# Three-head gantry machine for threaded inserts

## Who needs it and why
- Plants that assemble aluminium profiles set threaded inserts by hand, slowly and often crooked. They want a floor-standing gantry machine with three driving heads, run by one operator.
- We expect to build 30 a year.

## The work
- Profile 40 x 20 x 907 mm. Six pilot holes of 5.5 mm stand 130 mm apart, the first 114 mm from one end. On the same line are six through holes of 9 mm, also 130 mm apart, the first 49 mm from that end. These are free for holding.
- M4 inserts, 6 mm across and 8 mm long, driven by a 3.2 mm hexagon with up to 2 N m.
- Later work: up to 20 kg, with holes spread over 1,100 mm.

## Targets
- One profile every 60 s including loading, 480 a shift.
- Inserts flush within 0.5 mm, and within 0.5 mm of the pilot hole's centre.
- Inserts arrive loose and are refilled without stopping.
- Loading height 900 to 1,200 mm.
- In use, at most 2.2 m wide, 2.1 m deep and 1.9 m high.
- At most 600 kg, and movable by hand on a level floor.

## Site and safety
- Dry indoor hall with some drilling chips.
- 230 V, 16 A socket, 2.5 kW at most. Air at 0.5 to 0.7 MPa.
- No powered movement may reach the operator's hands. Two-hand controls to ISO 13851.
- Nothing raised may drop at an emergency stop.

## Cost and making
- Build cost at most EUR 30,000.
- Other machines in our range should be able to use its axes.
- We are a sheet-metal and machining shop with two fitters. No single shape may need tooling above EUR 3,000.

## Design

Positions are in mm: x from the cabinet's middle, y backward from its front, heights from the floor.

## Design decisions

**1. Three holes at each stop.** The heads stand 130 apart, like the holes, so a profile needs two carriage positions 390 apart. At 3 s an insert, plus moves, driving takes about 21 s. I allow 45 s for loading with hand screws. One fixture would need 66 s, so loading and driving must overlap.

**2. Two fixtures that change places.** Side by side, two 1,100 work zones fill the whole 2.2 m. A turntable with two rows 420 apart, each 140 deep, has a radius of ½√(1,100² + 560²) = 617, so its corners swing 337 beyond the resting front edge, into the operator. I choose a shuttle: the outer table rises 125 and moves back while the inner one passes beneath. At 150 and 300 mm/s this takes 2 x 0.83 + 1.4 = 3.1 s.

**3. What fits under the raised table.** Its underside rises to 1,080. The inner fixture's clamp body reaches 1,066, which leaves 14. Hand knobs would reach 1,085 and collide, so only the outer fixture has six. The inner one holds by a toggle clamp and a pin in the first 9 mm hole. An open clamp lever would also collide, so a switch under each shut lever must confirm before an exchange.

The lifted parts weigh about 22 kg. With 20 kg of work that is 42 x 9.81 = 412 N, against 640 N usable from two guided 32 bore cylinders. Shut valves alone would let the table fall if a tube burst, so each cylinder has a pilot-operated check valve at both ports, opened by the other port's line. The lift's own valve vents both lines when centred. The checks hold their air with the supply off, so the table is lowered before a fitting comes off. The 15 mm table alone would sag 667 x 1,326³ / (48 x 69,000 x 50,625) = 9 mm under work and three full head pushes. The fixture is therefore a box: acetal foot and ribs under an 8 mm aluminium top, screwed through to the table.

**4. The bridge moves, the tables only shuttle.** Moving the work under a fixed bridge would need a controlled drive on both tables. Here plain rodless air cylinders (491 mm² x 0.5 MPa = 245 N) run from end to end. The bridge comes forward 333 to reach the work and parks the bits at y = 833, behind the raised table's rear edge at 615. Its travel is 410.

**5. One trough for the belt axes.** Complete bought axes would strain the cost, while a section of our own can serve the rest of the range. X and both Y axes share a 125 wide 6063 extrusion, 2.69 m a machine or 81 m a year. It carries a size 20 rail on a milled seat. Z keeps the same outside with its own inside. Covers shield the rails and belts from falling chips. The X cover hangs 3.4 above the belt clamp. Held only at its ends, at 6.5 N/m, it would sag 5 x 0.0065 x 1,326⁴ / (384 x 69,000 x 995) = 3.8 if they give like hinges, and rub. So the carriage's end stops reach up and carry it: over the 1,190 between them the same sum gives 2.5.

X travels 1,000 at 800 mm/s. A screw of lead 10 would have to turn at 4,800 rpm, too fast for a slender screw over a metre long, so X and Y use 15 mm toothed belts. Closed-loop steppers cost less than servos. Through 3:1 and a pulley of radius 15.9, each gives 1.3 x 3 / 0.0159 x 0.92 = 225 N. On X that moves about 23 kg at 9.8 m/s², and about 100 N remains at top speed. On Y two motors move about 55 kg at 450 / 55 = 8.2 m/s².

**6. A flat bridge, pushed gently.** The 15 mm bridge plate alone would sag 226 x 1,680³ / (48 x 69,000 x 36,560) = 8.8 mm under the carriage. Eleven pairs of M6 screws make plate and trough work as one. The open section still twists: I estimate 0.12 mm at the jaws for a 50 N push. Three heads at 157 N would give about 1.1 mm, outside the position limit. So the heads drive in turn at 0.15 MPa. Even the full 471 N at 0.241 m from the rail makes 114 N m, or about 2.8 kN a block across a 20 mm rail, against 17.8 kN.

**7. Z must hold without power.** A 16 x 10 ball screw gives 2π x 0.7 / 0.01 x 0.9 = 396 N. Less than 18 kg hangs on it, which needs at most 177 x 0.01 / 2π = 0.28 N m to hold; the spring brake gives 1 N m. With Z up, the jaws stand 43 above the work and pass the 33 high knobs with 10 to spare.

**8. Inserts come to the heads.** Fetching them would add a carriage trip for every three inserts. Instead they are blown through hoses. Bores widen from 7 in the hose to 7.2, 7.4 and 7.5 in the nose, so no step catches them. An insert's diagonal is √(6² + 8²) = 10, so it cannot tumble.

It waits on two sprung jaws that close to 4.8. The nose descends 14 and stops 1 above the work; the bit goes on and pushes the insert through. At 79 of the 80 stroke it is flush, and a depth sensor stops the spindle. Nose and jaws are hardened 42CrMo4, since each head sets 960 inserts a shift. The nose comes off by two screws for a new bit and returns on dowels.

**9. Low feeders, open at the back.** Above the Z motor, a 300 high feeder would reach 1,977, over the height limit. The three feeders stand on a shelf behind the cabinet, where they are filled while the machine runs.

**10. Cables by how they move.** Two chains serve bridge and carriage, three low ones the tables. Feed hoses hang outside the chains in wide loops, because tight bends would jam inserts.

## Making thirty a year
- **Cabinet, supports, shuttle frame:** sawn S235 tube with laser-cut plate, welded and powder coated. Support caps and shuttle seats are machined after welding, which removes its distortion.
- **Panels, doors, console:** folded DC01 sheet. The green buttons' shrouds are sawn tube, welded on.
- **Troughs, covers, driver cases:** 6063 extrusions, sawn and drilled, with the troughs' rail seats milled. Dies are the only shape tooling.
- **Carriages, plates, most head parts:** milled 6061.
- **Locating strips and rests:** milled acetal, which spares the profile's surface. Lead-ins guide the work down.
- **Bought:** rails, belts, ball screw, motors, cylinders, chains, feeders and controls.

## Assembly and service
1. Weld and coat the cabinet; fit feet and castors.
2. Bolt on the shuttle frame; fit rails, cylinders, tables and fixtures.
3. Build the belt axes on the bench. Mount supports, Y axes, bridge plate and X axis.
4. Add the saddle with its Z axis, then the head plate and heads.
5. Fit chains, screen, the two control backplates and the console; wire and pipe.
6. Hang the doors, then fit rear panels and feeders.

Controls are reached through the front doors. The long belts are tightened at the idler forks, once the end plate and cover are off.

## Check against the brief
- **Profile, inserts, 2 N m:** met; the fixtures are drawn for this profile, and a driver peaks at 5 N m. It works at most 6 s in 48, so 2 N m heats it like a steady 2 x √(6 / 48) = 0.7, under its rated 1.1. The controller stops at 2.5 N m.
- **Holes over 1,100 mm:** met; at least one head reaches any point of 1,260.
- **20 kg work:** met for lifting force; fixture sag to be tested. On the inner fixture the work must stay under 48 high, less the raised table's sag, to pass beneath it.
- **60 s, 480 a shift:** to be tested; about 48 s expected.
- **Flush within 0.5 mm:** to be tested. Braking in 20 ms at 650 rpm is 0.22 turn, about 0.16 mm on a 0.75 pitch; the sensor repeats to 0.1.
- **Within 0.5 mm of centre:** to be tested; bridge twist is the main risk.
- **Refilling while running:** met; loose inserts are poured into open hoppers outside the cabinet, which the back guard must leave within reach.
- **Loading height:** met, 1,052 at the work's top.
- **Size:** met as drawn, about 1.91 x 1.86 x 1.68 m with trays and hose loops, against 2.2 x 2.1 x 1.9. The missing guards must fit into the 0.29 m of width and 0.24 m of depth that remain.
- **Mass:** met on estimate as drawn, but not shown with guards and curtain, which have yet to be weighed. Groups add up to 470 kg; a piece-by-piece tally comes nearer 533. Three of the four castors carry 660 kg. Rolling by hand is to be tested.
- **Chips:** to be tested; the slides have only wipers and covers.
- **Power and air:** met. The heads drive in turn, so the two supplies and one driver take at most 600 + 350 + 384 = 1,334 W, or 1,482 W at 90% efficiency, of the 2,500 W. Air forces are worked at 0.5 MPa.
- **Hands:** missed. The two-hand relay stops tables and lift, but nothing guards the gantry while the operator loads. Before use it needs fixed guards at the sides and back, where the feeders are refilled, and a light curtain behind the loading place that stops the gantry; 600 - 533 leaves 67 kg for them. How the back guard lets the moving feed hoses through is still to be worked out. ISO 13851 is missed too. The relay is type IIIC, and the two green buttons stand 600 apart in shrouds 45 across, which leaves 555 clear; with less than 550, hand and elbow of one arm could press both. But their distance from the tables, like the curtain's from the gantry, still has to be worked out from the stopping times.
- **Nothing drops:** to be tested. The Z brake, pilot checks under the heads' valves and the check valves at the lift cylinders' ports hold the loads, the last even if a tube bursts.
- **Cost, tooling limit:** not costed. Before release the parts list has to be priced against EUR 30,000, and each die against EUR 3,000. Shared troughs, steppers and plain air cylinders serve them.
- **Shared axes:** met by the common belt trough; Z's own section needs only 9 m a year here.
- **Thirty a year with two fitters:** not shown; the assembly hours have to be timed on the first machine.

Still open: the inner fixture holds less firmly, so its grip has to be tried at 2.5 N m. One cylinder drives the outer table near its right rail, so racking needs a trial. The model doesn't yet have the fixed guards and the light curtain; both must be designed in before release.

design.py (build123d, millimetres) builds the pieces and their assembly, and ends with product, the parts list, where each made piece names the folder of its shop programs. Part 1 of 6:

FILE: design.py
"""Three-head gantry machine that drives threaded inserts, with an exchange shuttle for two fixtures."""
import functools
import math
from collections import defaultdict
from typing import NamedTuple

from build123d import *


UP, DOWN, LEFT, RIGHT, FRONT, BACK = (0, 0, 1), (0, 0, -1), (-1, 0, 0), (1, 0, 0), (0, -1, 0), (0, 1, 0)
CUT = Mode.SUBTRACT


def frame(origin, x=RIGHT, z=UP):
    return Plane(origin, x_dir=x, z_dir=z).location


def along(origin, z):
    return Plane(origin, z_dir=z).location


def point(place, p=(0, 0, 0)):
    return [round(v, 4) for v in (place * Pos(*p)).position]


def heading(place, way):
    return [round(v, 6) for v in (place * Pos(*way)).position - place.position]


def both(size, middle=0):
    return middle - size, middle + size


def grid(xs, ys, zs):
    xs, ys, zs = (v if isinstance(v, (tuple, list)) else [v] for v in (xs, ys, zs))
    return [(x, y, z) for x in xs for y in ys for z in zs]


def row(count, pitch, middle=0):
    return [middle + (k - (count - 1) / 2) * pitch for k in range(count)]


def ring(count, d, z, start=0):
    turns = [math.radians(start + 360 * k / count) for k in range(count)]
    return [(d / 2 * math.cos(a), d / 2 * math.sin(a), z) for a in turns]


class Screws(NamedTuple):
    """One screwed joint. It gives the holes of both pieces and the places of its screws. All that move or turn take medium threadlocker."""
    m: float
    length: float
    seats: list  # where the heads bear
    way: tuple  # where the shanks point
    sink: float = 0  # depth of the counterbore
    kind: str = "Cap"

    def at(self, *places):
        return self._replace(seats=[point(p, s) for p in places for s in self.seats], way=heading(places[0], self.way))


class Dowels(NamedTuple):
    """The pins that locate one joint: pressed into one piece, a slip fit in the other."""
    spots: list  # on the joint's face
    way: tuple  # into the piece that holds them
    d: float = 4
    length: float = 10
    pressed: float = 5

    def at(self, *places):
        return self._replace(spots=[point(p, s) for p in places for s in self.spots], way=heading(places[0], self.way))


# ---- Standard sizes and materials
PITCH = {3: 0.5, 4: 0.7, 5: 0.8, 6: 1, 8: 1.25, 10: 1.5, 12: 1.75, 16: 2}  # ISO 261 coarse
CLEAR = {3: 3.4, 4: 4.5, 5: 5.5, 6: 6.6, 8: 9, 10: 11}  # ISO 273 medium
COUNTERBORE = {3: 6.5, 4: 7.8, 5: 9.5, 6: 11}
CAP_HEAD = {3: (5.5, 2.5), 4: (7, 3), 5: (8.5, 4), 6: (10, 5), 8: (13, 6), 10: (16, 8)}  # ISO 4762: diameter, key
BUTTON_HEAD = {3: (5.7, 1.65, 2), 4: (7.6, 2.2, 2.5), 5: (9.5, 2.75, 3), 6: (10.5, 3.3, 4)}  # ISO 7380: diameter, height, key
LOW_HEAD = {5: (8.5, 3.5, 3)}  # DIN 7984: diameter, height, key
COUNTERSUNK_HEAD = {3: (6.72, 2)}  # ISO 10642: diameter, key
LEAD_IN = 0.5
SEAT_TIGHT, SEAT_FREE, JOURNAL_TIGHT, SLIP = 0.02, 0.01, 0.01, 0.02  # N7, H7, m5 and f7 of ISO 286
DOWEL_TIGHT, DOWEL_SLIP, REAM_STOCK, REAM_RUN_OUT = 0.02, 0.03, 0.15, 1
G18, G14 = (9.73, 0.907), (13.157, 1.337)  # G1/8 and G1/4 of ISO 228: diameter, pitch
ALU, ALU_PROFILE, ALU_SHEET = "aluminium 6061-T6", "aluminium 6063-T6", "aluminium 5052-H32"
STEEL, SHEET_STEEL, STAINLESS, ACETAL = "mild steel S235", "steel DC01", "stainless steel 304", "acetal (POM)"
GREY, SILVER, BLACK, CREAM = "#c9c9c7 paint", "anodised aluminium", "black plastic", "#e8e2c8 plastic"


class Rail(NamedTuple):
    """A size of profile rail with its block, ISO 12090."""
    width: float
    height: float
    pitch: float
    screw: float
    sink: float
    top: float  # rail's underside to block's top
    gap: float
    block_width: float
    block_length: float
    steel_length: float
    holes: tuple  # along, across
    thread: float
    thread_depth: float

    def screws(self, length, screw_length):
        count = int((length - 14) // self.pitch) + 1
        return Screws(self.screw, screw_length, grid(row(count, self.pitch), 0, self.height - self.sink), DOWN, self.sink)

    def block_holes(self, z):
        return grid(both(self.holes[0] / 2), both(self.holes[1] / 2), z)


RAIL_MINI = Rail(15, 10, 40, 3, 4.5, 16, 4, 32, 42, 26.7, (20, 25), 3, 4)
RAIL_15 = Rail(15, 15, 60, 4, 5.3, 28, 4.3, 34, 61.4, 39.4, (26, 26), 4, 5)
RAIL_20 = Rail(20, 17.5, 60, 5, 8.5, 30, 4.6, 44, 77.5, 50.5, (36, 32), 5, 6)
RAIL_25 = Rail(23, 22, 60, 6, 9, 40, 5.5, 48, 84, 58, (35, 35), 6, 8)

# ---- Cabinet. The origin lies on the floor, under the middle of the legs' front.
HALF_WIDTH, DEPTH, DECK_Z, DECK_T, FRAME_LOW = 925, 1320, 700, 5, 73
TUBE, TUBE_WALL, PANEL_T, PANEL_DEEP = 40, 2, 1.2, 20
FRAME_TOP = DECK_Z - DECK_T
BAY_LOW, BAY_TOP = FRAME_LOW + TUBE, FRAME_TOP - TUBE
BAY_HIGH, BAY_MIDDLE = BAY_TOP - BAY_LOW, (BAY_LOW + BAY_TOP) / 2
SIDE_X, INSIDE_X = HALF_WIDTH - TUBE / 2, HALF_WIDTH - TUBE
LEG_X, DOOR_Y = 740, 175  # the legs' inner faces, and the doors' front
JOIST_X, JOIST_Y, UPRIGHT_Y = row(3, 520), (DOOR_Y + TUBE, DEPTH - TUBE), 540
SIDE_BAY = (DEPTH - 3 * TUBE) / 2
POST_HOLES_X, POST_HOLES_Z, RIVET_HOLE, RIVET_HEAD = both(10), row(3, 220), 6, 1  # for M4 rivet nuts
FLOOR_T, FOOT_PLATE, FOOT_XY, CASTOR_XY = 1.5, (160, 140, 10), (17, -16), (-43, 40)
FOOT_PLATES = [Pos(sx * (HALF_WIDTH - FOOT_PLATE[0] / 2), y, FRAME_LOW - FOOT_PLATE[2] / 2) * frame((0, 0, 0), (sx, 0, 0), (0, 0, sx * sy))
               for sx in (-1, 1) for sy, y in ((1, FOOT_PLATE[1] / 2), (-1, DEPTH - FOOT_PLATE[1] / 2))]
FOOT_D, FOOT_STEM, FOOT_PAD, FOOT_TOP = 80, 16, 9, 95
CASTOR_PLATE, CASTOR_TREAD = (74, 60), 40
CASTOR_SCREWS = Screws(6, 12, grid(both(30), both(23), -3), UP)
DOOR_X, DOOR_GAP, PIVOT_X, PIVOT_Y, PIVOT_LONG = (1.5, 735.5), 3, 724, 10, 4
PIVOT_SCREW = Screws(4, 16, [(0, 0, RIVET_HEAD + PIVOT_LONG)], DOWN, kind="Button")
LINTEL_HIGH = 80  # the doors swing under the console
DOOR_TOP = BAY_TOP - LINTEL_HIGH
DOOR_HALF, DOOR_MIDDLE = (DOOR_TOP - BAY_LOW) / 2 - DOOR_GAP, (DOOR_TOP + BAY_LOW) / 2
LOCK_X, LOCK_Z, LOCK_PEG, LOCK_REACH = 47, 352 - DOOR_MIDDLE, 44, PANEL_DEEP + TUBE + 0.8
DOOR_LIP, LIP_PLAY = 14, 0.5  # the left door reaches behind the right one, so the one lock holds both
REAR_X, REAR_HALF = SIDE_X / 2, (SIDE_X / 2 - 1, BAY_HIGH / 2 + 15)  # the two rear panels
FEEDER_PANEL_AT, REAR_PANEL_AT = (frame((x, DEPTH + RIVET_HEAD, BAY_MIDDLE), LEFT, BACK) for x in both(REAR_X))
REAR_HOLES_X = both(REAR_X + POST_HOLES_X[0])
REAR_SCREWS = Screws(4, 12, grid(REAR_HOLES_X, POST_HOLES_Z, PANEL_T), DOWN, kind="Button")
FAN_AT, FAN_SIZE, FAN_DEEP = Pos(0, 100, PANEL_T), 120, 25
FAN_SCREWS = Screws(4, 10, grid(both(52.5), both(52.5), -PANEL_T), UP, kind="Button")
ISOLATOR_XY, MAINS_XY = (-150, 170), (-150, -190)  # on the service panel
RECESS_HALF, RECESS_DEEP, AIR_XY, AIR_UNIT_XY = (110, 130), 80, (75, -60), (-10, 10)  # the air unit stands outside, in a recess of that panel
RECESS_AT = Pos(130, -20, PANEL_T + RECESS_DEEP) * Rot(0, 180, 0)
AIR_UNIT_AT, AIR_INLET_AT = RECESS_AT * Pos(*AIR_UNIT_XY, PANEL_T), RECESS_AT * Pos(*AIR_XY, PANEL_T) * Rot(0, 180, 0)
PANEL_HOLE, GROMMET_HOLE = 22.3, 25
EARTH_SPOTS, STUD_FLANGE, LUG_T, LUG_REACH, LUG_TUBE = grid((-100, -60), -150, PANEL_T), 1, 1.7, 15.75, 4.8  # beside the inlet

# ---- Console
CONSOLE_DEEP, CONSOLE_FLAT, CONSOLE_SLOPE, CONSOLE_R, CONSOLE_LOW = 135, 25, 14, 70, 578
LEDGE_SECTION, CONSOLE_LEDGE_HALF, CONSOLE_PORT_X, CONSOLE_PORT_Z = (20, 10), 890, 820, 610
CONSOLE_SCREWS = Screws(4, 8, grid(row(5, 436), -12, 0), DOWN, kind="Button")
SLOPE = Pos(0, -CONSOLE_FLAT, 0) * Rot(CONSOLE_SLOPE, 0, 0)
TWO_HAND_X, SHROUD = 300, (40, 45, 25)  # the shrouds' bore, outside and height; 555 clear between them keeps hand and elbow of one arm from both buttons
BUTTON_SPOTS, STOP_SPOT = grid((-TWO_HAND_X, *both(67.5), TWO_HAND_X), -48, 0), (782, -62, 0)

# ---- Screen, from the top of its pole
POLE_AT, POLE_D, POLE_WALL, POLE_LONG = Pos(-862, 75, DECK_Z), 38, 2, 545
COLLAR_D, COLLAR_HIGH, POLE_PORT = 59, 32, 30
COLLAR_SEATS = ring(3, 48.5, 0)
COLLAR_SCREWS = Screws(5, 16, COLLAR_SEATS, UP)
COLLAR_SET = [Screws(6, 12, [(0, -POLE_D / 2 - 12, COLLAR_HIGH / 2)], BACK, kind="Set").at(Rot(0, 0, turn)) for turn in (25, 155)]
CASE_HALF, CASE_FRONT, CASE_BACK, CASE_KINK, CASE_HIGH, CASE_LEAN, CASE_T = 113, -55, 60, 58, 224, 12, 1.5
CASE_FLOOR_T = 4
CASE_SETBACK = (CASE_HIGH - CASE_KINK) * math.tan(math.radians(CASE_LEAN))
CASE_LINE = [(CASE_BACK, CASE_HIGH), (CASE_FRONT + CASE_SETBACK, CASE_HIGH), (CASE_FRONT, CASE_KINK), (CASE_FRONT, 0), (CASE_BACK, 0)]
SCREEN_AT = Pos(0, CASE_FRONT + CASE_SETBACK / 2, (CASE_KINK + CASE_HIGH) / 2) * Rot(90 - CASE_LEAN, 0, 0)
SCREEN_CUTOUT, SCREEN_DEEP = (192, 138), 30
STRAP_SCREWS = Screws(4, 8, grid(both(60), 0, -SCREEN_DEEP - CASE_T), UP)
CASE_STRIP_X, CASE_STRIP = CASE_HALF - CASE_T - 6, (12, 5, 200)
CASE_SCREWS = Screws(4, 8, grid(0, CASE_T, both(85)), FRONT, kind="Button")
CASE_STRIPS = [Pos(x, CASE_BACK, CASE_HIGH / 2) for x in both(CASE_STRIP_X)]

# ---- Linear modules. x runs along the trough from its drive end, z rises from its underside.
MODULE_HALF, MODULE_HIGH, END_PLATE_T = 62.5, 65, 8
WALL_INSIDE, WALL_HIGH, TROUGH_FLOOR, RAIL_SEAT = 52, 42, 8, 13
COVER_HALF, COVER_FLAT, COVER_EDGE, COVER_TOP, COVER_T = 47, 38, 55, 64, 2.5
LEDGE_HALF, LEDGE_LONG, LEDGE_LOW = 35, 12, 50  # the cover lies on it
RAIL_Y, BELT_Y, BLOCK_PITCH = -26, 14, 78
SEAT_STOCK = 1  # the rail seats are milled this far into the extrusion, which leaves a shoulder for the rail's side
STOP_HALF, STOP_LONG, STOP_WALL, STOP_FOOT, BUMPER_LONG, BUMPER_Z, BUMPER_GAP = 10, 50, 14, 12, 25, (43, 58), 5  # X's end stops, and Y's front one
BUFFER_D, BUFFER_LONG, SHORT_BUFFER_LONG = 15, 25, 10  # Y's rear stop and those of Z, pressed along their axis
CARRIAGE_LONG, CARRIAGE_HALF, WING_INSIDE, WING_SCREW_Y = 130, 63.5, 50, 56
CARRIAGE_LOW, WEB_TOP, WING_TOP = RAIL_SEAT + RAIL_20.top, 51, 73
SHAFT_X, SHAFT_Z, SHAFT_D, CROSS_PIN_D, IDLER_BACK = -45, 38, 10, 3, 70
HOUSING_HALF, HOUSING_WALL, HOUSING_R = 40, 10, 26
FORK_HALF, FORK_GAP, FORK_TAIL, FORK_LONG, ANCHOR_X = 18, 11, 22, 44, (50, 62)  # from the idler's axis
SENSOR_Z, SENSOR_Y, FLAG_Y, FLAG_T = 18, 76, CARRIAGE_HALF + 5, 1.5
SENSOR_PAST = 7.5  # a limit trips 1.5 past the end of the travel, and the buffer meets at 5, Z's lower ones at 3
SHOULDER_D, SPACER_BORE = 13, SHAFT_D + 0.2  # what bears on the inner rings


class Module(NamedTuple):
    length: float
    stands: float
    travel: tuple
    feet: list  # where it is screwed down
    overrun: float  # of the rail, beyond each end of the travel

    @property
    def rail_length(self):
        return self.travel[1] - self.travel[0] + 2 * self.overrun

    @property
    def rail(self):
        return Pos(sum(self.travel) / 2, RAIL_Y, RAIL_SEAT)

    @property
    def rail_screws(self):
        return RAIL_20.screws(self.rail_length, 20).at(self.rail)

    @property
    def stop_blocks(self):
        """On the rail's seat; x points away from the carriage."""
        reach = (self.travel[1] - self.travel[0] + CARRIAGE_LONG) / 2 + BUMPER_GAP + BUMPER_LONG
        return [self.rail * Rot(0, 0, turn) * Pos(reach, 0, 0) for turn in (180, 0)]

    @property
    def idler(self):
        return Pos(self.length - IDLER_BACK, BELT_Y, 0)

    @property
    def sensors(self):
        """Limit, home and limit."""
        return [self.travel[0] - SENSOR_PAST, self.travel[0] + 25, self.travel[1] + SENSOR_PAST]

    def foot_screws(self, through, length):
        return Screws(6, length, grid(self.feet, both(45), -through), UP)


X_MODULE = Module(1350, 680, (180, 1180), row(11, 128, 680), 93)  # screwed down from end to end, so that trough and bridge plate twist as one
Y_MODULE = Module(670, 140, (95, 505), row(3, 120, 330), X_MODULE.overrun)


class Belt(NamedTuple):
    """A tooth form of ISO 13050."""
    pitch: float
    land: float  # inside the pitch line
    back: float  # outside it
    tooth: float

    def radius(self, teeth):
        return teeth * self.pitch / (2 * math.pi)


HTD_5M, HTD_3M, BELT_WIDE = Belt(5, 0.57, 1.17, 1.9), Belt(3, 0.38, 0.85, 1.1), 15
LONG_TEETH, WHEEL_TEETH, PINION_TEETH, REDUCTION_SPAN = 20, 60, 20, 72.48  # 33.3 mm a motor turn, belt 270 long
BELT_TOP = SHAFT_Z + HTD_5M.radius(LONG_TEETH) + HTD_5M.back
BELT_CLAMP_T = 3
PULLEY_HALF, PULLEY_HUB = 10, 8
DRIVE_BEARING, IDLER_BEARING = (10, 26, 8), (10, 22, 6)  # 6000 and 6900
MOTOR_HALF, MOTOR_PILOT, MOTOR_HOLES, MOTOR_FLANGE, MOTOR_SHAFT = 28.5, 38.1, both(23.57), 5, 8  # NEMA 23
MOTOR_FLAT, MOTOR_LONG, ENCODER_LONG, MOTOR_HOLE_D = 3.5, 112, 22, 5

END_SCREWS = Screws(4, 12, grid(-3.6, both(57), (7, 36)), RIGHT, 4.4)
COVER_SCREWS = Screws(4, 10, grid(LEDGE_LONG / 2, both(29.5), COVER_TOP), DOWN, kind="Button")
HOUSING_SCREWS = Screws(4, 12, grid(-4.4, both(35), (20, 43)), LEFT, 4.4)
BUFFER_STUD = Screws(5, 8, [(0, 0, 0)], DOWN)
Y_BUFFER = along((0, 44, 46), RIGHT)  # on the drive end plate, facing the carriage's web
STOP_BLOCK_SCREWS = Screws(6, 22, grid((24, 41), 0, STOP_FOOT), DOWN)
BUMPER_STUD = Screws(5, 8, [(0, 0, sum(BUMPER_Z) / 2 - RAIL_SEAT)], RIGHT)
# The cover hangs free between its rests and sags, so the heads that pass under it are low or countersunk
BLOCK_SCREWS = Screws(5, 10, RAIL_20.block_holes(WEB_TOP - 3), DOWN, 3, "Low").at(*[Pos(x, RAIL_Y, 0) for x in both(BLOCK_PITCH / 2)])
CLAMP_SCREWS = Screws(3, 16, grid(both(12), both(11, BELT_Y), BELT_TOP + BELT_CLAMP_T), DOWN, kind="Countersunk")
FLAG_SCREWS = Screws(3, 12, grid(both(8), FLAG_Y + FLAG_T, 63), FRONT, kind="Button")
WING_SCREWS = Screws(6, 20, grid(both(45), both(WING_SCREW_Y), WING_TOP + 8.5), DOWN, 6.5)
FORK_SCREWS = Screws(5, 20, grid(33, both(11), FORK_TAIL), DOWN)
ANCHOR_SCREWS = Screws(5, 20, grid(sum(ANCHOR_X) / 2, both(11), FORK_TAIL), DOWN)
TENSION_SCREW = Screws(5, 25, [(ANCHOR_X[1], 0, 15)], LEFT)
LET_OFF, TAKE_UP = 3, 5  # how far the fork slides from the unstretched belt's length
SENSOR_SCREW = Screws(4, 20, [(0, SENSOR_Y, SENSOR_Z)], FRONT, kind="Button")
IDLER_SET = Screws(3, 6, [(0, (FORK_GAP + FORK_HALF) / 2, SHAFT_Z + SHAFT_D / 2 + 6)], DOWN, kind="Set")

# The reduction: z runs along the drive shaft from the module's middle to the guard, y points to the motor.
MOTOR_PLATE_Z, REDUCTION_Z, HUB_Z, GUARD_DEEP, GUARD_T = (HOUSING_HALF, HOUSING_HALF + 8), 65, 49, 31, 1
CENTRE_DEEP = 2.5  # the shaft's centre hole
CROSS_PIN_Z = 0, HUB_Z + PULLEY_HUB / 2  # they carry the 6.6 N m of a start
PINION_SET = [Screws(4, 6, [(r + 6, 0, HUB_Z + 3.5 - REDUCTION_Z)], LEFT, kind="Set").at(Rot(0, 0, turn)) for r, turn in ((MOTOR_FLAT, 0), (MOTOR_SHAFT / 2, 90))]
GUARD_X, GUARD_Y = both(32), (-32, 102)
MOTOR_AT = Pos(0, REDUCTION_SPAN, HOUSING_HALF)
MOTOR_PLATE_SCREWS = Screws(4, 16, grid(both(16), both(10), MOTOR_PLATE_Z[1]), DOWN)
MOTOR_SCREWS = Screws(4, 16, grid(MOTOR_HOLES, MOTOR_HOLES, 8), DOWN).at(MOTOR_AT)
GUARD_POSTS = grid(both(26.5), 36, MOTOR_PLATE_Z[1])
GUARD_SCREWS = Screws(3, 6, GUARD_POSTS, DOWN, kind="Button").at(Pos(0, 0, GUARD_DEEP))

# ---- Supports and bridge
SUPPORT_X, SUPPORT_PLATE_T, SUPPORT_TOP = 840, 12, 1188
COLUMN, COLUMN_WALL, COLUMN_Y = (100, 50), 3, (725, 1095)
COLUMN_LONG = SUPPORT_TOP - DECK_Z - 2 * SUPPORT_PLATE_T
COLUMN_PORTS, COLUMN_PORT_Z = both(22), 360  # where the cables leave
SUPPORT_Y = sum(COLUMN_Y) / 2
SUPPORTS = [Pos(x, SUPPORT_Y, DECK_Z) for x in both(SUPPORT_X)]
PAD_ROWS, PAD_HOLES, PAD_T = row(3, 235), both(28), 15
SUPPORT_SCREWS = Screws(10, 30, grid(PAD_HOLES, PAD_ROWS, SUPPORT_PLATE_T), DOWN)
BRIDGE_Y, BRIDGE_Z, BRIDGE_T = 1100, SUPPORT_TOP + WING_TOP, 15
BRIDGE_AT = Pos(0, BRIDGE_Y, BRIDGE_Z)
Y_MODULES = [Pos(x, BRIDGE_Y + Y_MODULE.stands, SUPPORT_TOP) * Rot(0, 0, -90) for x in both(SUPPORT_X)]
X_ON_BRIDGE = Pos(-X_MODULE.stands, 0, BRIDGE_T)
X_FOOT_SCREWS = X_MODULE.foot_screws(BRIDGE_T - 6, 20)._replace(sink=6).at(X_ON_BRIDGE)

# ---- Saddle, from the top of the X carriage
SADDLE_AT = BRIDGE_AT * Pos(0, 0, BRIDGE_T + WING_TOP)
SADDLE_T, SADDLE_Y, UPRIGHT_T, UPRIGHT_Z = 15, (-66, 64), 12, (-60, 150)
GUSSET_X, GUSSET_T, GUSSET_FOOT, GUSSET_HEAD = both(25), 10, 110, 50
UPRIGHT_FRONT = SADDLE_Y[0] - UPRIGHT_T
GUSSETS = [Pos(x, 0, 0) for x in GUSSET_X]
UPRIGHT_SCREWS = Screws(6, 20, grid((-57, 0, 57), UPRIGHT_FRONT + 6.5, SADDLE_T / 2), BACK, 6.5)
GUSSET_FACE_SCREWS = Screws(5, 16, grid(0, UPRIGHT_FRONT + 5.5, (50, 120)), BACK, 5.5)
GUSSET_FOOT_SCREWS = Screws(5, 20, grid(0, (-35, 25), 5.5), UP, 5.5)
CHAIN_PLATE_T, HOSE_GUIDE, HOSE_GUIDE_HOLE = 5, (-10, 230), 32
GUSSET_HEAD_SCREWS = Screws(5, 12, grid(0, (-48, -26), UPRIGHT_Z[1] + CHAIN_PLATE_T), DOWN)

# ---- Z module: x runs down from the top of the trough, z points to the front.
Z_AT = SADDLE_AT * frame((0, UPRIGHT_FRONT, 158), DOWN, FRONT)
Z_LONG, Z_TRAVEL, Z_FLOOR, Z_SEAT, Z_CHANNEL = 300, 100, 5, CARRIAGE_LOW - RAIL_15.top, 24.5
Z_RAIL_LONG, Z_RAIL_Y, Z_BLOCKS = 238, 32, (46, 108)
Z_RAILS = [Pos(127, y, Z_SEAT) for y in both(Z_RAIL_Y)]
Z_TOP_BUFFERS = [along(p, RIGHT) for p in grid(0, both(8.5), 45)]  # on the bearing plate, facing the carriage's web
Z_LOW_BUFFERS = [along(p, RIGHT) for p in grid(0, both(15), 41)]  # on the end plate, facing the ball nut's flange
TOP_LEDGE_LOW = 54  # the upper buffers and the web pass behind the bearing plate's ledge
Z_WINGS, Z_WEB, NUT_BLOCK, Z_FLAG = (-19, 162), 15, (140, 162), 140
SCREW_Z, SCREW_D, SCREW_LEAD, NUT_D, NUT_CIRCLE = 26, 16, 10, 28, 38
THRUST_BEARING, BEARING_PLATE_T, MOUNT_LONG, Z_MOTOR_LONG = (12, 28, 8), 20, 44, 56
SCREW_AXIS = frame((0, 0, SCREW_Z), UP, LEFT)  # its z points up to the motor
SEAT_LIP, BEARING_FLOAT = 1.5, 0.5  # the lower bearing floats over a lip of the end plate
SCREW_END = SEAT_LIP + BEARING_FLOAT - Z_LONG - END_PLATE_T
Z_MOTOR_AT = SCREW_AXIS * Pos(0, 0, BEARING_PLATE_T + MOUNT_LONG)
Z_SENSORS = [Z_FLAG - SENSOR_PAST, Z_FLAG + 18, Z_FLAG + Z_TRAVEL + SENSOR_PAST]
Z_RAIL_SCREWS = RAIL_15.screws(Z_RAIL_LONG, 20)
Z_FOOT_SCREWS = Screws(6, 16, grid((25, 105, 200), both(45), -5.5), UP, 6.5)
BEARING_PLATE_SCREWS = END_SCREWS._replace(length=25).at(Pos(END_PLATE_T - BEARING_PLATE_T, 0, 0))
MOUNT_SCREWS = Screws(5, 50, grid(5.5 - BEARING_PLATE_T - MOUNT_LONG, both(38), (10, 42)), RIGHT, 5.5)
Z_MOTOR_SCREWS = Screws(4, 12, grid(MOTOR_HOLES, MOTOR_HOLES, MOTOR_FLANGE), DOWN).at(Z_MOTOR_AT)
NUT_SCREWS = Screws(5, 20, [(NUT_BLOCK[1] + 10, y, SCREW_Z + z) for y, z, _ in ring(8, NUT_CIRCLE, 0) if z < 1 and abs(y) > 1], LEFT)
NUT_BLOCK_SCREWS = Screws(4, 10, grid((146, 156), both(18), WEB_TOP - 4.4), DOWN, 4.4)
Z_BLOCK_SCREWS = Screws(4, 8, RAIL_15.block_holes(WEB_TOP - 4.4), DOWN, 4.4).at(*[Pos(p) for p in grid(Z_BLOCKS, both(Z_RAIL_Y), 0)])
HEAD_PLATE_T, HEAD_PLATE_HALF, HEAD_PLATE_X = 12, 177, (57, 187)
HEAD_PLATE_SCREWS = Screws(6, 16, grid(row(5, 32, 55), both(WING_SCREW_Y), WING_TOP + 5.5), DOWN, 6.5)

# ---- Driving heads: the origin lies on the bit's axis, under the driver's shelf.
HEAD_PITCH, BIT_OFFSET, HEAD_Z = 130, 104, 1248
HEAD_Y = point(Z_AT, (0, 0, WING_TOP + HEAD_PLATE_T + BIT_OFFSET))[1]
HEADS = [Pos(x, HEAD_Y, HEAD_Z) for x in row(3, HEAD_PITCH)]
# They are tooled for M4 inserts, 6 across and 8 long. The heads drive in turn, each fed at 1.5 bar: about 50 N, which keeps the bit's
# float shut and twists the bridge by 0.12 at the jaws. The insert is flush 1 before the stroke ends; there the depth sensor has the
# spindle braked within 20 ms, which is 0.16 of depth.
HEAD_STROKE, NOSE_STROKE, BIT_FLOAT, JAW_GAP = 80, 14, 3, 1
BACK_Y, BACK_X, BACK_Z, TAIL_HALF, TAIL_LOW = BIT_OFFSET - 8, (-45, 45), (5, 184), 16, -30
HEAD_RAIL_LONG, DRIVER_BLOCK_Z, NOSE_BLOCK_Z = 200, 150, 17
HEAD_RAIL = frame((0, BACK_Y, 82), UP, FRONT)
BLOCK_Y = BACK_Y - RAIL_MINI.top
SLIDE_Y, SLIDE_HALF, SLIDE_STEP_Z, SHELF_T, ROD_XY, TIE_Y, SPRING_POCKET = (56, 70), 18, 110, 10, (28, 48), 47, (17.5, 6)
CASE_X, CASE_Y, CASE_WALL, CAP_T, DRIVER_TOP = both(36), (-25, 35), 2, 7, 121
CASE_PORTS = grid(both(30), (CASE_Y[0] + 6, CASE_Y[1] - 6), 0)
GEAR_Z, GEAR_D, GEAR_PILOT, GEAR_LONG, OUTPUT_D, OUTPUT_END = 33, 42, 22, 77, 8, 15
HOLDER_D, HOLDER_Z, BIT_HEX, BIT_TOP, BIT_TIP = 18, (-12, 27), 6.35, 4, -96  # bit drive of ISO 1173
BIT_SHANK, TIP_HEX, TIP_LONG = 4.6, 3.15, 4
DETENT_Z, THRUST_PIN_LONG = -5.3, OUTPUT_END - BIT_TOP - BIT_FLOAT
HOLDER_SET = Screws(5, 5, [(MOTOR_FLAT + 5, 0, 21)], LEFT, kind="Set")
# The insert's way widens at each step: hose 7, feed tube 7.2, branch 7.4, nose 7.5. Inserts up to 12 long pass the corner.
NOSE_TOP, NOSE_LOW, NOSE_HALF, NOSE_BORE, SPIGOT_D, SPIGOT_NARROW, SPIGOT_LOW = -82, -103, 9, 7.5, 15.4, 14.6, -117
BRANCH_Z, BRANCH_ANGLE, BRANCH_LONG, BRANCH_BORE, HOSE_D, HOSE_STRAIGHT = -106, 35, 24, 7.4, 10, 60
BRANCH = Pos(0, 0, BRANCH_Z) * Rot(BRANCH_ANGLE, 0, 0) * Pos(0, 0, BRANCH_LONG)  # the mouth of the feed branch
FEED_TUBE_D, FEED_TUBE_WALL, FEED_TUBE_LONG, SOCKET_D, SOCKET_DEEP = 8, 0.4, 20, 8.05, 8
BUSH_BORE, BUSH_D, BUSH_LONG, BUSH_FLANGE = BIT_SHANK + 0.1, NOSE_BORE - 0.05, 10, (10, 1.5)
ARM_Z, ARM_HEEL, SPRING_SEAT, JAW_TIP, JAW_R, JAW_PIN, JAW_RING_Z = (-92, -78), (37.5, -101), -90, -153, 11, (5.7, -107), -116
FLUSH_STROKE = BIT_TIP + TIP_LONG + BIT_FLOAT - (JAW_TIP - NOSE_STROKE - JAW_GAP)
BRACKET_T = 8
BACK_SCREWS = Screws(5, 12, grid(both(33), BACK_Y + 3, (87, 160)), BACK, 3)
HEAD_RAIL_SCREWS = RAIL_MINI.screws(HEAD_RAIL_LONG, 12).at(HEAD_RAIL)
STOP_SCREWS = Screws(4, 16, grid(both(9), BACK_Y - 9, TAIL_LOW + 6), BACK, 5)
BRACKET_SCREWS = Screws(4, 20, grid(both(10, ROD_XY[0]), BACK_Y + 4, BACK_Z[1] + BRACKET_T), DOWN)
SLIDE_SCREWS = Screws(3, 20, grid(both(12.5), BLOCK_Y - 17, both(10, DRIVER_BLOCK_Z)), BACK, 7)
CARRIER_SCREWS = Screws(3, 8, grid(both(12.5), BLOCK_Y - 4.8, both(10, NOSE_BLOCK_Z)), BACK, 3.2)
SHELF_SCREWS = Screws(5, 16, grid(both(6), sum(SLIDE_Y) / 2, 5.5), UP, 5.5)
CASE_LOW_SCREWS = Screws(4, 20, CASE_PORTS, UP, 4.4).at(Pos(0, 0, 4.4))
CASE_TOP_SCREWS = Screws(4, 16, CASE_PORTS, DOWN, kind="Button").at(Pos(0, 0, DRIVER_TOP))
GEAR_SCREWS = Screws(3, 20, ring(4, 32, GEAR_Z - 15, 45), UP, 8)
ARM_SPOTS, NOSE_SPOTS = grid(both(5.5), BLOCK_Y, both(3, sum(ARM_Z) / 2)), grid(both(4.5), (21, 31), 0)  # screws on one diagonal, dowels on the other
ARM_SCREWS = Screws(4, 16, ARM_SPOTS[::3], FRONT)
NOSE_SCREWS = Screws(4, 16, NOSE_SPOTS[::3], DOWN, 4.4).at(Pos(0, 0, ARM_Z[1] - 4.4))
ARM_HALF, CARRIER_T, BLOCK_LIP = 12, 8, 2  # slide and carrier bear on their block's side with a lip
ARM_DOWELS = Dowels(ARM_SPOTS[1:3], FRONT).at(Pos(0, -CARRIER_T, 0))
NOSE_DOWELS = Dowels(NOSE_SPOTS[1:3], UP).at(Pos(0, 0, ARM_Z[0]))  # the nose comes off for a new bit, and goes back on them
BACK_DOWELS = Dowels([(-33, BIT_OFFSET, 100), (33, BIT_OFFSET, 147)], BACK)
RAIL_DOWELS = Dowels(grid(-RAIL_MINI.width / 2 - 2, BACK_Y, (22, 142)), BACK, pressed=7)  # the rail's side bears on them
SHELF_DOWELS = Dowels(grid(both(14), sum(SLIDE_Y) / 2, SHELF_T), DOWN)
BASE_DOWELS = Dowels(grid(both(28), 5, SHELF_T), UP)
PLUG_Y, REED_Z = 12, (34, 106)

# ---- Shuttle. The outer table rises, and the inner one passes under it.
SHUTTLE_STROKE, LIFT_STROKE, OUTER_RAIL_X, INNER_RAIL_X = 420, 125, 600, 368
SHUTTLE_HALF, SHUTTLE_DEEP, LEG_HIGH, BED_T, BED_SEAT_DEEP = OUTER_RAIL_X + TUBE / 2, 770, 171, 10, 2
BED_Z = DECK_Z + LEG_HIGH + BED_T - BED_SEAT_DEEP  # the seats of rails and cylinders, milled in one set-up after welding
BED_CLAMP_HOLES = grid(both(300), (55, 580), BED_SEAT_DEEP)
PORTAL_Y, PLUG_T = (TUBE / 2, SHUTTLE_DEEP - TUBE / 2), 10
LEG_SCREWS = Screws(10, 16, grid(both(OUTER_RAIL_X), PORTAL_Y, DECK_Z - DECK_T), UP)
TABLE_RAIL_LONG, TABLE_RAIL_Y, TABLE_BLOCKS = 614, 352, (90, 190)
TABLE_RAILS = {x: Pos(x, TABLE_RAIL_Y, BED_Z) * Rot(0, 0, 90) for x in (*both(OUTER_RAIL_X), *both(INNER_RAIL_X))}
TABLE_RAIL_SCREWS = RAIL_25.screws(TABLE_RAIL_LONG, 20)
RODLESS_X, RODLESS_Y, RODLESS_HALF, RODLESS_HIGH, RODLESS_END, SLIDER_LONG = (0, 459), 40, 55, 64, 20, 90
RODLESS_LONG = SHUTTLE_STROKE + SLIDER_LONG + 2 * RODLESS_END
RODLESS = [Pos(x, RODLESS_Y, BED_Z) for x in RODLESS_X]
BED_SEATS = [*[((x - RAIL_25.width / 2, x + RAIL_25.width / 2 + 2), both(TABLE_RAIL_LONG / 2 + 6, TABLE_RAIL_Y)) for x in TABLE_RAILS],  # a rail bears on its seat's left wall
             *[(both(RODLESS_HALF + 2, x), both(RODLESS_END / 2 + 2, RODLESS_Y + y)) for x in RODLESS_X for y in (RODLESS_END / 2, RODLESS_LONG - RODLESS_END / 2)]]
RODLESS_SCREWS = Screws(6, 65, grid(both(22), (RODLESS_END / 2, RODLESS_LONG - RODLESS_END / 2), RODLESS_HIGH - 7), DOWN, 7)
RODLESS_PORTS = [frame((x, RODLESS_LONG, 50), DOWN, BACK) for x in both(41)]
DAMPERS = [frame((41, 0, 50), z=FRONT), frame((0, RODLESS_LONG, 50), z=BACK)]
RUNNER_Z, RUNNER_T, RUNNER_X, RUNNER_Y = BED_Z + RAIL_25.top, 15, (535, 628), (30, 240)
RUNNER_TOP = RUNNER_Z + RUNNER_T
HANGER_T, TIE_BAR_YZ = 12, (275, 772)
LIFT_X, LIFT_Y, LIFT_WIDE, LIFT_LONG, LIFT_Z = RUNNER_X[1] + HANGER_T + 23, 95, 46, 112, (776, 941)
TABLE_Y, TABLE_Z, TABLE_T, TABLE_HALF_DEEP, OUTER_HALF, INNER_HALF = 105, 955, 15, 90, 706, 600
LIFTS = [Pos(LIFT_X, LIFT_Y, 0), Pos(-LIFT_X, LIFT_Y, 0) * Rot(0, 0, 180)]
LIFT_PORTS = grid(LIFT_WIDE / 2, 0, (LIFT_Z[0] + 10, LIFT_Z[1] - 12))  # one at each end of the bore
CHECK_ENDS = 8, 20, 32  # a lift check's line, branch and pilot, from its port
SLIDER_HOLES = grid(both(15), both(25), 0)
RUNNER_SCREWS = Screws(6, 22, RAIL_25.block_holes(RUNNER_TOP), DOWN).at(*[Pos(OUTER_RAIL_X, y, 0) for y in TABLE_BLOCKS])
HANGER_SCREWS = Screws(6, 25, grid(HANGER_T / 2, (160, 225), RUNNER_Z + RUNNER_T / 2), LEFT)
TIE_BAR_SCREW = Screws(10, 25, [(HANGER_T / 2, *TIE_BAR_YZ)], LEFT)
HANGER_X = RUNNER_X[1] + HANGER_T / 2
LIFT_TOP_SCREWS = Screws(6, 65, grid(LIFT_WIDE / 2 - 7, both(48), RUNNER_Z + RUNNER_T / 2), LEFT, 7)
LIFT_LOW_SCREWS = Screws(6, 50, grid(LIFT_WIDE / 2 - 7, both(48), 815), LEFT, 7)
OUTER_SCREWS = Screws(6, 25, grid(both(14), both(48), TABLE_Z + TABLE_T), DOWN)
# Each slider drives its table by a pin in a cross slot, free sideways and in height, so that it does not fight the rails
LINK_T, DRIVE_FLOAT, DRIVE_SLOT = 10, 2, (14, 10.1)
LINK_SCREWS = Screws(6, 20, SLIDER_HOLES, DOWN).at(Pos(RODLESS_X[1], TABLE_Y, RUNNER_TOP + LINK_T))
LINK_PIN = Dowels([(552, TABLE_Y, RUNNER_TOP)], DOWN, 10, 24, RUNNER_T)
DOG_PIN = Dowels([(0, 0, -DRIVE_FLOAT)], DOWN, 10, 24, 12)
INNER_AT = Pos(0, TABLE_Y + SHUTTLE_STROKE, TABLE_Z)
INNER_BLOCKS = both(44, 30)
RISER_SCREWS = Screws(6, 50, RAIL_25.block_holes(TABLE_T - 7), DOWN, 7).at(*[Pos(0, y, 0) for y in INNER_BLOCKS])
DOG_SCREWS = Screws(6, 22, SLIDER_HOLES, DOWN, 7).at(Pos(0, 0, -DRIVE_FLOAT - 7))

# ---- Fixture, from the middle of its table's top
BEAM_HALF, BEAM_HALF_DEEP, BEAM_FOOT_T, RIB_HIGH, BEAM_TOP_T, RIB_T, RIB_LONG = 580, 70, 10, 34, 8, 12, 533
BEAM_TOP = BEAM_FOOT_T + RIB_HIGH + BEAM_TOP_T
RIB_X, RIB_Y, RIB_SLOT_X, CROSS_RIB_X = (-301, 249), both(60), (-17, 74), 523
RIB_SCREWS = Screws(5, 55, grid((-240, -110, 240), 0, BEAM_TOP - 5.2), DOWN, 5.2)
CROSS_RIB_SCREWS = RIB_SCREWS._replace(seats=grid(CROSS_RIB_X, both(35), BEAM_TOP - 5.2))
BEAM_SCREWS = [RIB_SCREWS.at(*[Pos(p) for p in grid(RIB_X, RIB_Y, 0)]), CROSS_RIB_SCREWS]
RIB_DOWEL = Dowels([(170, 0, BEAM_TOP - BEAM_TOP_T)], UP, 6, 60, BEAM_TOP_T)  # through top, rib and foot into the table
BEAM_DOWELS = RIB_DOWEL.at(*[Pos(x, RIB_Y[1], 0) for x in RIB_X])
DOWEL_SLOT = 8.5, 6.05  # in foot and table, for the right dowel
WORK_X, WORK_Y, WORK_SECTION, REST_HIGH, NEST_T, NEST_HIGH = (-566, 341), -25, (40, 20), 10, 15, 30
WORK_TOP = BEAM_TOP + REST_HIGH + WORK_SECTION[1]
KNOB_X, INSERT_X = row(6, HEAD_PITCH, -192), row(6, HEAD_PITCH, -127)
SIDE_T, NEST_LEAD_DEEP, NEST_LEAD_ANGLE = 20, 7, 30  # a rolled profile meets its rests before it can wedge
NEST_SIDES = both(WORK_SECTION[0] / 2 + SIDE_T / 2 + 0.3, WORK_Y + 0.3)  # the clamp pushes the work against the front ones
NOTCH_X, NOTCH, PAD_HIGH, PAD_LIP = (-65, 195), (48, 18), 12, 1.5


class Nest(NamedTuple):
    """A locating piece along x, and where its copies stand."""
    long: float
    high: float
    holes: tuple
    spots: list

    @property
    def screws(self):
        grip = max(g for g in (5, 9, 13) if g <= self.high - 5)
        return Screws(5, grip + 7, grid(self.holes, 0, grip), DOWN, self.high - grip)


ACROSS = Rot(0, 0, 90)
FACING = [Pos(0, y, BEAM_TOP) * Rot(0, 0, turn) for y, turn in zip(NEST_SIDES, (0, 180))]
NESTS = {"Locating strip": Nest(571, NEST_HIGH, row(3, 240), [Pos(-256, 0, 0) * side for side in FACING]),
         "Locating block": Nest(50, NEST_HIGH, both(14), [Pos(134, 0, 0) * side for side in FACING]),
         "End stop": Nest(70, 26, both(20), [Pos(WORK_X[1] + NEST_T / 2, WORK_Y, BEAM_TOP) * ACROSS]),
         "Low stop": Nest(70, 15, both(20), [Pos(WORK_X[0] - 6.5, WORK_Y, BEAM_TOP) * ACROSS]),
         "Work rest": Nest(38, REST_HIGH, both(10), [Pos(x, WORK_Y, BEAM_TOP) * ACROSS for x in (-540, -225, 200)])}
KNOB_BUSH = 12, 1.25  # the outer thread of the steel bushes

# The toggle clamp shuts 10 degrees past dead centre, with its rubber tip pressed in by 1: about 150 N, and 100 on a profile 0.3 under size.
CLAMP_PIVOT, CLAMP_CRANK, CLAMP_LINK, CLAMP_PAST, CLAMP_SQUEEZE, PLUNGER_LONG, CLAMP_TIP = 20, 8, 16, 10, 1, 24, (14, 6)


def toggle(lever):
    """The crank's pin and the plunger's, with the lever that far down."""
    angle = math.radians(lever + CLAMP_PAST)
    y, drop = -CLAMP_CRANK * math.sin(angle), CLAMP_CRANK * math.cos(angle)
    return (0, y, CLAMP_PIVOT - drop), (0, y - math.sqrt(CLAMP_LINK ** 2 - drop ** 2), CLAMP_PIVOT)


(CRANK_PIN, WRIST_PIN), (_, WRIST_SHUT) = toggle(0), toggle(90)
CLAMP_AT = Pos(75, WORK_Y + WORK_SECTION[0] / 2 - CLAMP_SQUEEZE + CLAMP_TIP[1] + PLUNGER_LONG - WRIST_SHUT[1], BEAM_TOP)
CLAMP_BASE_SCREWS = Screws(4, 10, grid(both(16), (-28, 2), 3), DOWN)
LEVER_SWITCH_AT, LEVER_SWITCH = CLAMP_AT * Pos(0, 17, 0), (32, 22, CLAMP_PIVOT - 6)  # 2 under the shut lever
SWITCH_HEEL, SWITCH_FACE_Y, SWITCH_FACE_D = 4, 13, 8  # from its screws; the sensing face stands out behind the beam, clear of the clamp's steel
LEVER_SWITCH_SCREWS = Screws(3, 20, grid(both(11), 0, LEVER_SWITCH[2]), DOWN)
PART_SENSOR_AT, PART_SENSOR_THREAD, PART_SENSOR_LONG = Pos(-100, WORK_Y, BEAM_TOP + REST_HIGH - 1), (8, 1), 30  # 1 under the work
FIXTURE_BOX_SCREW = Screws(4, 35, [(568, -52, BEAM_FOOT_T + 26)], DOWN, 4)
CLIP_AT, CLIP_R = Pos(438, WORK_Y, BEAM_TOP), 6.5
CLIP_SCREW = Screws(4, 8, [(12, 0, 1)], DOWN)

# ---- Cable chains
CHAIN_LUG, CHAIN_FOOT, CHAIN_WALL, TRAY_T, CHAIN_ARM_T, INNER_ARM_T = 20, 3.5, 3, 2, 5, 4


class Chain(NamedTuple):
    """x points to the bend, whose centre lies over the origin; the lower run lies on z = 0."""
    bodies: tuple  # fixed, moving
    place: Location
    wide: float
    thick: float
    radius: float
    lower: float
    upper: float
    links: tuple  # how many are drawn one by one at the fixed and at the moving end
    rise: float = 0
    port: float = 0  # how far aside its cables come through the deck

    @property
    def top(self):
        """The underside of the moving end."""
        return 2 * self.radius + self.rise

    def lug_screws(self, x, z):
        return Screws(4, 8, grid(-x - CHAIN_LUG / 2, both(self.wide / 2 - 5), z + CHAIN_FOOT), DOWN, kind="Button")

    @property
    def fixed_screws(self):
        return self.lug_screws(self.lower, 0)

    @property
    def moving_screws(self):
        return self.lug_screws(self.upper, self.top)

    @property
    def pins(self):
        """The links' pivots, in x and z, from the fixed end."""
        pitch, r, mid = 1.4 * self.thick + 4, self.radius, self.thick / 2
        n, bend, m = (max(round(run / pitch), 1) for run in (self.lower, math.pi * r, self.upper))
        return [*[(self.lower * (k / n - 1), mid) for k in range(n)],
                *[(r * math.sin(math.pi * k / bend), mid + r - r * math.cos(math.pi * k / bend)) for k in range(bend + 1)],
                *[(-self.upper * k / m, mid + 2 * r + self.rise * min(k / max(m - 1, 1), 1)) for k in range(1, m + 1)]]

    @property
    def runs(self):
        return self.pins[:self.links[0] + 1], self.pins[-self.links[1] - 1:]


X_CHAIN = Chain(("bridge", "saddle"), Pos(375, 1215, BRIDGE_Z - 1.5), 66, 30, 98, 620, 300, (2, 14), 48.5)
Y_CHAIN = Chain(("frame", "bridge"), frame((-948, 905, SUPPORT_TOP + 7.5), FRONT), 66, 30, 70, 140, 205, (2, 9))
RIGHT_CHAIN = Chain(("frame", "shuttle"), frame((758, 100, DECK_Z), FRONT), 46, 22, 56, 240, 230, (12, 6))
LEFT_CHAIN = Chain(("frame", "shuttle"), frame((-765, 305, DECK_Z), FRONT), 26, 15, 56, 230, 25, (15, 1))
INNER_CHAIN = Chain(("frame", "inner table"), frame((-530, 270, DECK_Z), FRONT), 26, 15, 56, 270, 290, (16, 2), port=-30)

LOW_CHAINS = (RIGHT_CHAIN, LEFT_CHAIN, INNER_CHAIN)
X_TRAY, Y_TRAY = (-740, 700), (700, 1160)
X_TRAY_SCREWS = Screws(4, 10, grid(row(6, 270, sum(X_TRAY) / 2), CARRIAGE_LONG / 2 + TRAY_T, 9), FRONT, kind="Button")
Y_TRAY_SCREWS = Screws(4, 10, grid(Y_MODULE.sensors, -MODULE_HALF - TRAY_T, SENSOR_Z), BACK, kind="Button").at(Y_MODULES[0])
Y_BRACKET_SCREWS = Screws(5, 12, grid((-876, -842), 0, BRIDGE_T + CHAIN_ARM_T), DOWN, kind="Button")
CHAIN_ARM_Y = point(RIGHT_CHAIN.place, RIGHT_CHAIN.moving_screws.seats[0])[1]
ARM_BRACKET_SCREWS = Screws(5, 12, grid(HANGER_T / 2 + CHAIN_ARM_T, both(10, CHAIN_ARM_Y), 786), LEFT)
INNER_HANGER_SCREWS = Screws(5, 12, grid(-485, both(12, 40), -INNER_ARM_T), UP)
RODLESS_PORT = 230, 800
DECK_PORTS = [*[point(chain.place, (-chain.lower - 60, chain.port, 0))[:2] for chain in LOW_CHAINS], RODLESS_PORT, point(POLE_AT)[:2]]

# ---- Controls, on two backplates behind the doors
BACKPLATE_T, BACKPLATE_HALF, DUCT_Y, DUCT_HALF, DUCT_DEEP, SLOT_PITCH = 5, (268, 227), 65, 240, 60, 20
POWER_AT, CONTROL_AT = (frame((x, UPRIGHT_Y - TUBE / 2 - RIVET_HEAD - BACKPLATE_T, BAY_MIDDLE), z=FRONT) for x in both(270))
BACKPLATE_SCREWS = Screws(4, 16, grid(both(260), POST_HOLES_Z[::2], 0), DOWN, kind="Button")
DUCT_SCREWS = Screws(4, 6, grid(both(200), DUCT_Y, 2), DOWN, kind="Button")
DIN_AT, DIN_LONG = Pos(-80, 160, 0), 300
DIN_SCREWS = Screws(4, 6, grid(both(DIN_LONG / 2 - 10), 0, 1), DOWN, kind="Button").at(DIN_AT)
PLATE_EARTH = Pos(100, 150, 0)
EARTH_SCREW = Screws(5, 8, [(0, 0, LUG_T)], DOWN, kind="Button").at(PLATE_EARTH)


class Device(NamedTuple):
    """A bought unit in a case with two lugs."""
    sold_as: str
    size: tuple
    finish: str
    grams: float
    plate: Location
    spots: list

    @property
    def screws(self):
        return Screws(4, 6, grid(0, both(self.size[1] / 2 + 8), 2), DOWN, kind="Button")

    @property
    def places(self):
        """The terminals face the duct."""
        return [Pos(x, y, 0) * Rot(0, 0, 180 * (y > DUCT_Y)) for x, y, _ in self.spots]


DEVICES = {
    "Mains filter": Device("mains filter 230 V 16 A", (60, 70, 45), "zinc steel", 350, POWER_AT, grid(180, 160, 0)),
    "Motor supply": Device("switching supply 230 V to 48 V 12.5 A, 600 W, with mounting lugs", (124, 225, 41), "aluminium", 1000, POWER_AT, grid(-180, -95, 0)),
    "Control supply": Device("switching supply 230 V to 24 V 14.6 A, 350 W, with mounting lugs", (30, 215, 115), "aluminium", 800, POWER_AT, grid(-80, -90, 0)),
    "Driver controller": Device("torque controller for a brushless driver, 230 V in, 32 V 12 A peak out", (60, 150, 110), BLACK, 900, POWER_AT, grid(row(3, 80, 80), -60, 0)),
    "Stepper drive": Device("closed-loop stepper drive 48 V, 7 A peak, with a brake switch for 24 V 1 A", (34, 96, 76), BLACK, 280, CONTROL_AT, grid(row(4, 40, -140), 160, 0)),
    "Motion controller": Device("four-axis motion controller 24 V 10 W, 48 inputs, 4 analogue inputs, 24 outputs", (200, 96, 50), "#30343a paint", 800, CONTROL_AT, grid(100, 160, 0)),
    "Valve manifold": Device("manifold with six 5/2, two closed-centre 5/3 and one exhaust-centre 5/3 solenoid valves 24 V 2.5 W, pilot checks and feed regulators under those of the heads",
                             (200, 110, 60), "aluminium", 1600, CONTROL_AT, grid(120, -50, 0)),
    "Dump valve": Device("soft-start dump valve G1/4, 24 V 3 W, with pressure switch", (56, 80, 60), "#30343a paint", 350, CONTROL_AT, grid(-40, -35, 0)),
}
DIN_DEVICES = {  # sold as, width, depth, finish, grams, place on the rail
    "Breaker": ("circuit breaker, two poles, C16, 230 V", 36, 70, "white plastic", 220, -116),
    "Contactor": ("contactor 18 A, coil 24 V", 45, 85, "#505458 plastic", 350, -70),
    "Two-hand relay": ("two-hand control relay 24 V, type IIIC of ISO 13851", 23, 100, "yellow plastic", 180, -28),
    "Safety relay": ("two-channel safety relay 24 V with manual reset", 23, 100, "yellow plastic", 180, 0),
    "Terminal row": ("row of 20 rail terminals 4 mm2 with earth terminals and fuse terminals", 104, 46, "grey plastic", 200, 72),
}
BOARD_AT, BOARD_SIZE, BOARD_T, BOARD_LIFT = Pos(-165, -25, 0), (176, 60), 1.6, 10
BOARD_HOLES = grid((-83, 10, 83), both(25), 0)
BOARD_SCREWS = Screws(3, 6, BOARD_HOLES, DOWN, kind="Button").at(BOARD_AT * Pos(0, 0, BOARD_LIFT + BOARD_T))
# The feeders stand in the open on a shelf behind the cabinet, so nothing is opened to fill them
FEEDER_X, FEEDER_Y, FEEDER_Z, FEEDER_SIZE = row(3, 260, -470), DEPTH + 180, 365, (190, 280, 300)
FEEDER_PORTS = grid(FEEDER_X, DEPTH + RIVET_HEAD + PANEL_T, FEEDER_Z + 60)
RACK_T, RACK_WEB, RACK_DEEP = 3, 22, 335
SHELF_BRACKETS = [FEEDER_PANEL_AT * Pos(x, 0, PANEL_T) for x in REAR_HOLES_X]
RACK_SCREWS = Screws(4, 16, grid(REAR_HOLES_X, POST_HOLES_Z[:2], PANEL_T + RACK_T), DOWN)
FEEDER_SCREWS = Screws(5, 10, grid(both(FEEDER_SIZE[0] / 2 + 10), FEEDER_SIZE[1] / 2 - 20, 3), DOWN)
FEEDER_NUTS = [(x, y, 0) for x, y, _ in FEEDER_SCREWS.at(*[Pos(x, FEEDER_Y, 0) for x in FEEDER_X]).seats]
AIR_UNIT_SCREWS = Screws(5, 10, grid(both(20), 30, -PANEL_T), UP, kind="Button")
JUNCTIONS = [Pos(x, 20, UPRIGHT_Z[1] + CHAIN_PLATE_T) for x in both(16)]
JUNCTION_SCREWS = Screws(4, 25, grid(0, both(22), 20), DOWN, 5)

# ---- Cables, tubes and hoses
MAINS, EARTH, SUPPLY, CONTROL = (8, "grey rubber"), (4, "#9cb820 rubber"), (6, "#a02020 rubber"), (5, "#2848a0 rubber")
MOTOR_CABLE, DRIVER_CABLE, SENSOR_LEAD, BUTTON_LEAD = ((d, "black rubber") for d in (7, 8, 3, 4))
AIR_MAIN, AIR_6, AIR_4, FEED_HOSE = (8, "#3a78c8 plastic"), (6, "white plastic"), (4, BLACK), (HOSE_D, "#dcd8bc plastic")
FREE = "on no body"
LIFT_TUBE, LACING = (4, "white plastic"), (2, "white plastic")
BUNDLE_XZ, BUNDLE_D = [(-880, 1325), (-790, 1298)], 36  # from the Y chain to the X tray
LIFT_BOWS = [[(762, 404, 862), (772, 250, 846), (781, 200, 880), (781, 180, 920), (745, 172, 942)], [(-745, 404, 862), (-734, 300, 880)]]  # they pass inside the columns
KNOT = [(-62, 1075, 1525), (-66, 1010, 1570), (-66, 945, 1575), (-62, 925, 1618)]  # the loop beside the Z motor
HEAD_TRUNKS = [[(-52, 1600), (-52, 1515), (-112, 1478)], [(-25, 1606), (26, 1560), (24, 1505)], [(-20, 1612), (50, 1592), (148, 1520)]]  # x, z
RING_TIE, RING_LEAD_X, HOSE_EASE = 25, (HOSE_D + SENSOR_LEAD[0]) / 2 + 0.1, 50
RING_SPOTS, HOSE_ARCHES = [(-86, 780, 1388), (13, 780, 1378), (139, 780, 1336)], [(-45, -48, 1570), (-36, -30, 1560), (55, 105, 1560)]


# ---- Features. Each works on the part that is being built.
def block(xs, ys, zs, mode=Mode.ADD):
    with Locations((sum(xs) / 2, sum(ys) / 2, sum(zs) / 2)):
        Box(*(abs(b - a) for a, b in (xs, ys, zs)), mode=mode)


def rods(starts, way, d, length, mode=Mode.ADD):
    with Locations(*[along(p, way) for p in starts]):
        Cylinder(d / 2, length, align=(Align.CENTER, Align.CENTER, Align.MIN), mode=mode)


def bores(starts, way, d, depth):
    rods(starts, way, d, depth, CUT)


def disc(d, zs, mode=Mode.ADD):
    rods([(0, 0, min(zs))], UP, d, max(zs) - min(zs), mode)


def seat(mouth, way, d, depth):
    """A fitting bore with its lead-in."""
    bores([mouth], way, d, depth)
    with Locations(along(mouth, way)):
        Cone(d / 2 + LEAD_IN, d / 2, LEAD_IN, align=(Align.CENTER, Align.CENTER, Align.MIN), mode=CUT)


def sketch(plane, corners):
    """A closed outline; a corner is (u, v) or (u, v, radius)."""
    with BuildSketch(plane) as outline:
        Polygon(*[c[:2] for c in corners], align=None)
        for radius in sorted({c[2] for c in corners if len(c) > 2 and c[2]}):
            rounded = [c[:2] for c in corners if c[2:] == (radius,)]
            fillet([v for v in outline.vertices() if any(math.dist((v.X, v.Y), c) < 1e-5 for c in rounded)], radius)
    return outline.sketch


def prism(axis, corners, span, mode=Mode.ADD):
    """Extrudes an outline along X (given in y, z), Y (x, z) or Z (x, y)."""
    low, high = sorted(span)
    plane = {"X": Plane.YZ.offset(low), "Y": Plane.XZ.offset(-high), "Z": Plane.XY.offset(low)}[axis]
    extrude(sketch(plane, corners), amount=high - low, dir=plane.z_dir, mode=mode)


def turned(corners, mode=Mode.ADD):
    """Revolves an outline, given in radius and z."""
    revolve(sketch(Plane.XZ, corners), Axis.Z, mode=mode)


def slots(centres, length, width, depth, angle=0, mode=CUT):
    """Round-ended slots that rise from their centres along z."""
    for centre in centres:
        with BuildSketch(Plane(centre)) as slot:
            SlotOverall(length, width, rotation=angle)
        extrude(slot.sketch, amount=depth, mode=mode)


def rect(us, vs, r=0):
    return [(us[0], vs[0], r), (us[1], vs[0], r), (us[1], vs[1], r), (us[0], vs[1], r)]


def hexagon(across_flats):
    return [p[:2] for p in ring(6, across_flats / math.cos(math.pi / 6), 0)]


def mirrored(half):
    return [*half, *[(-c[0], *c[1:]) for c in reversed(half)]]


def beside(line, distance):
    """The polyline that runs that far to the left."""
    ways = [(Vector(*b) - Vector(*a)).normalized() for a, b in zip(line, line[1:])]
    shifts = [(a + b) * (distance / (1 + a.dot(b))) for a, b in zip([ways[0], *ways], [*ways, ways[-1]])]
    return [(u - s.Y, v + s.X) for (u, v), s in zip(line, shifts)]


def folded(line, t):
    """The section of a sheet that lies left of the polyline, bent with an inner radius of its thickness."""
    lefts = [(b[0] - a[0]) * (c[1] - b[1]) > (b[1] - a[1]) * (c[0] - b[0]) for a, b, c in zip(line, line[1:], line[2:])]
    near = [0, *[2 * t if left else t for left in lefts], 0]
    far = [0, *[t if left else 2 * t for left in lefts], 0]
    return [(*p, r) for p, r in zip(line, near)] + [(*p, r) for p, r in zip(beside(line, t), far)][::-1]


def tray(xs, ys, depth, t, line_x=None):
    """A sheet on z = 0 with four flanges folded up, and relieved corners. line_x gives it another section along x."""
    relief = 2 * t + 0.3
    for axis, (a, b), (c, d), line in (("Y", xs, ys, line_x), ("X", ys, xs, None)):
        prism(axis, folded(line or [(a, depth), (a, 0), (b, 0), (b, depth)], t), (c + relief, d - relief))


def clearance(*joints):
    for s in joints:
        bores(s.seats, s.way, CLEAR[s.m], s.length)
        if s.sink:
            bores(s.seats, -Vector(s.way), COUNTERBORE[s.m], s.sink)
        if s.kind == "Countersunk":
            with Locations(*[along(p, -Vector(s.way)) for p in s.seats]):
                CounterSinkHole(CLEAR[s.m] / 2, COUNTERSUNK_HEAD[s.m][0] / 2, s.length, counter_sink_angle=90)


def tapped(*joints):
    """Blind threads that run two pitches past the screw, in holes drilled two pitches deeper."""
    for s in joints:
        bores(s.seats, s.way, s.m, s.length + 2 * PITCH[s.m])
        bores(s.seats, s.way, s.m - PITCH[s.m], s.length + 4 * PITCH[s.m])


def tapped_through(*joints):
    for s in joints:
        bores(s.seats, s.way, s.m, s.length + 2 * s.m)


def reamed(spots, way, d, depth):
    bores(spots, way, d, depth)
    bores(spots, way, round(d) - REAM_STOCK, depth + REAM_RUN_OUT)


def press_holes(pins, depth=None):
    reamed(pins.spots, pins.way, pins.d - DOWEL_TIGHT, depth or pins.pressed)


def slip_holes(pins, depth=None):
    reamed(pins.spots, -Vector(pins.way), pins.d + DOWEL_SLIP, depth or pins.length - pins.pressed + 1)
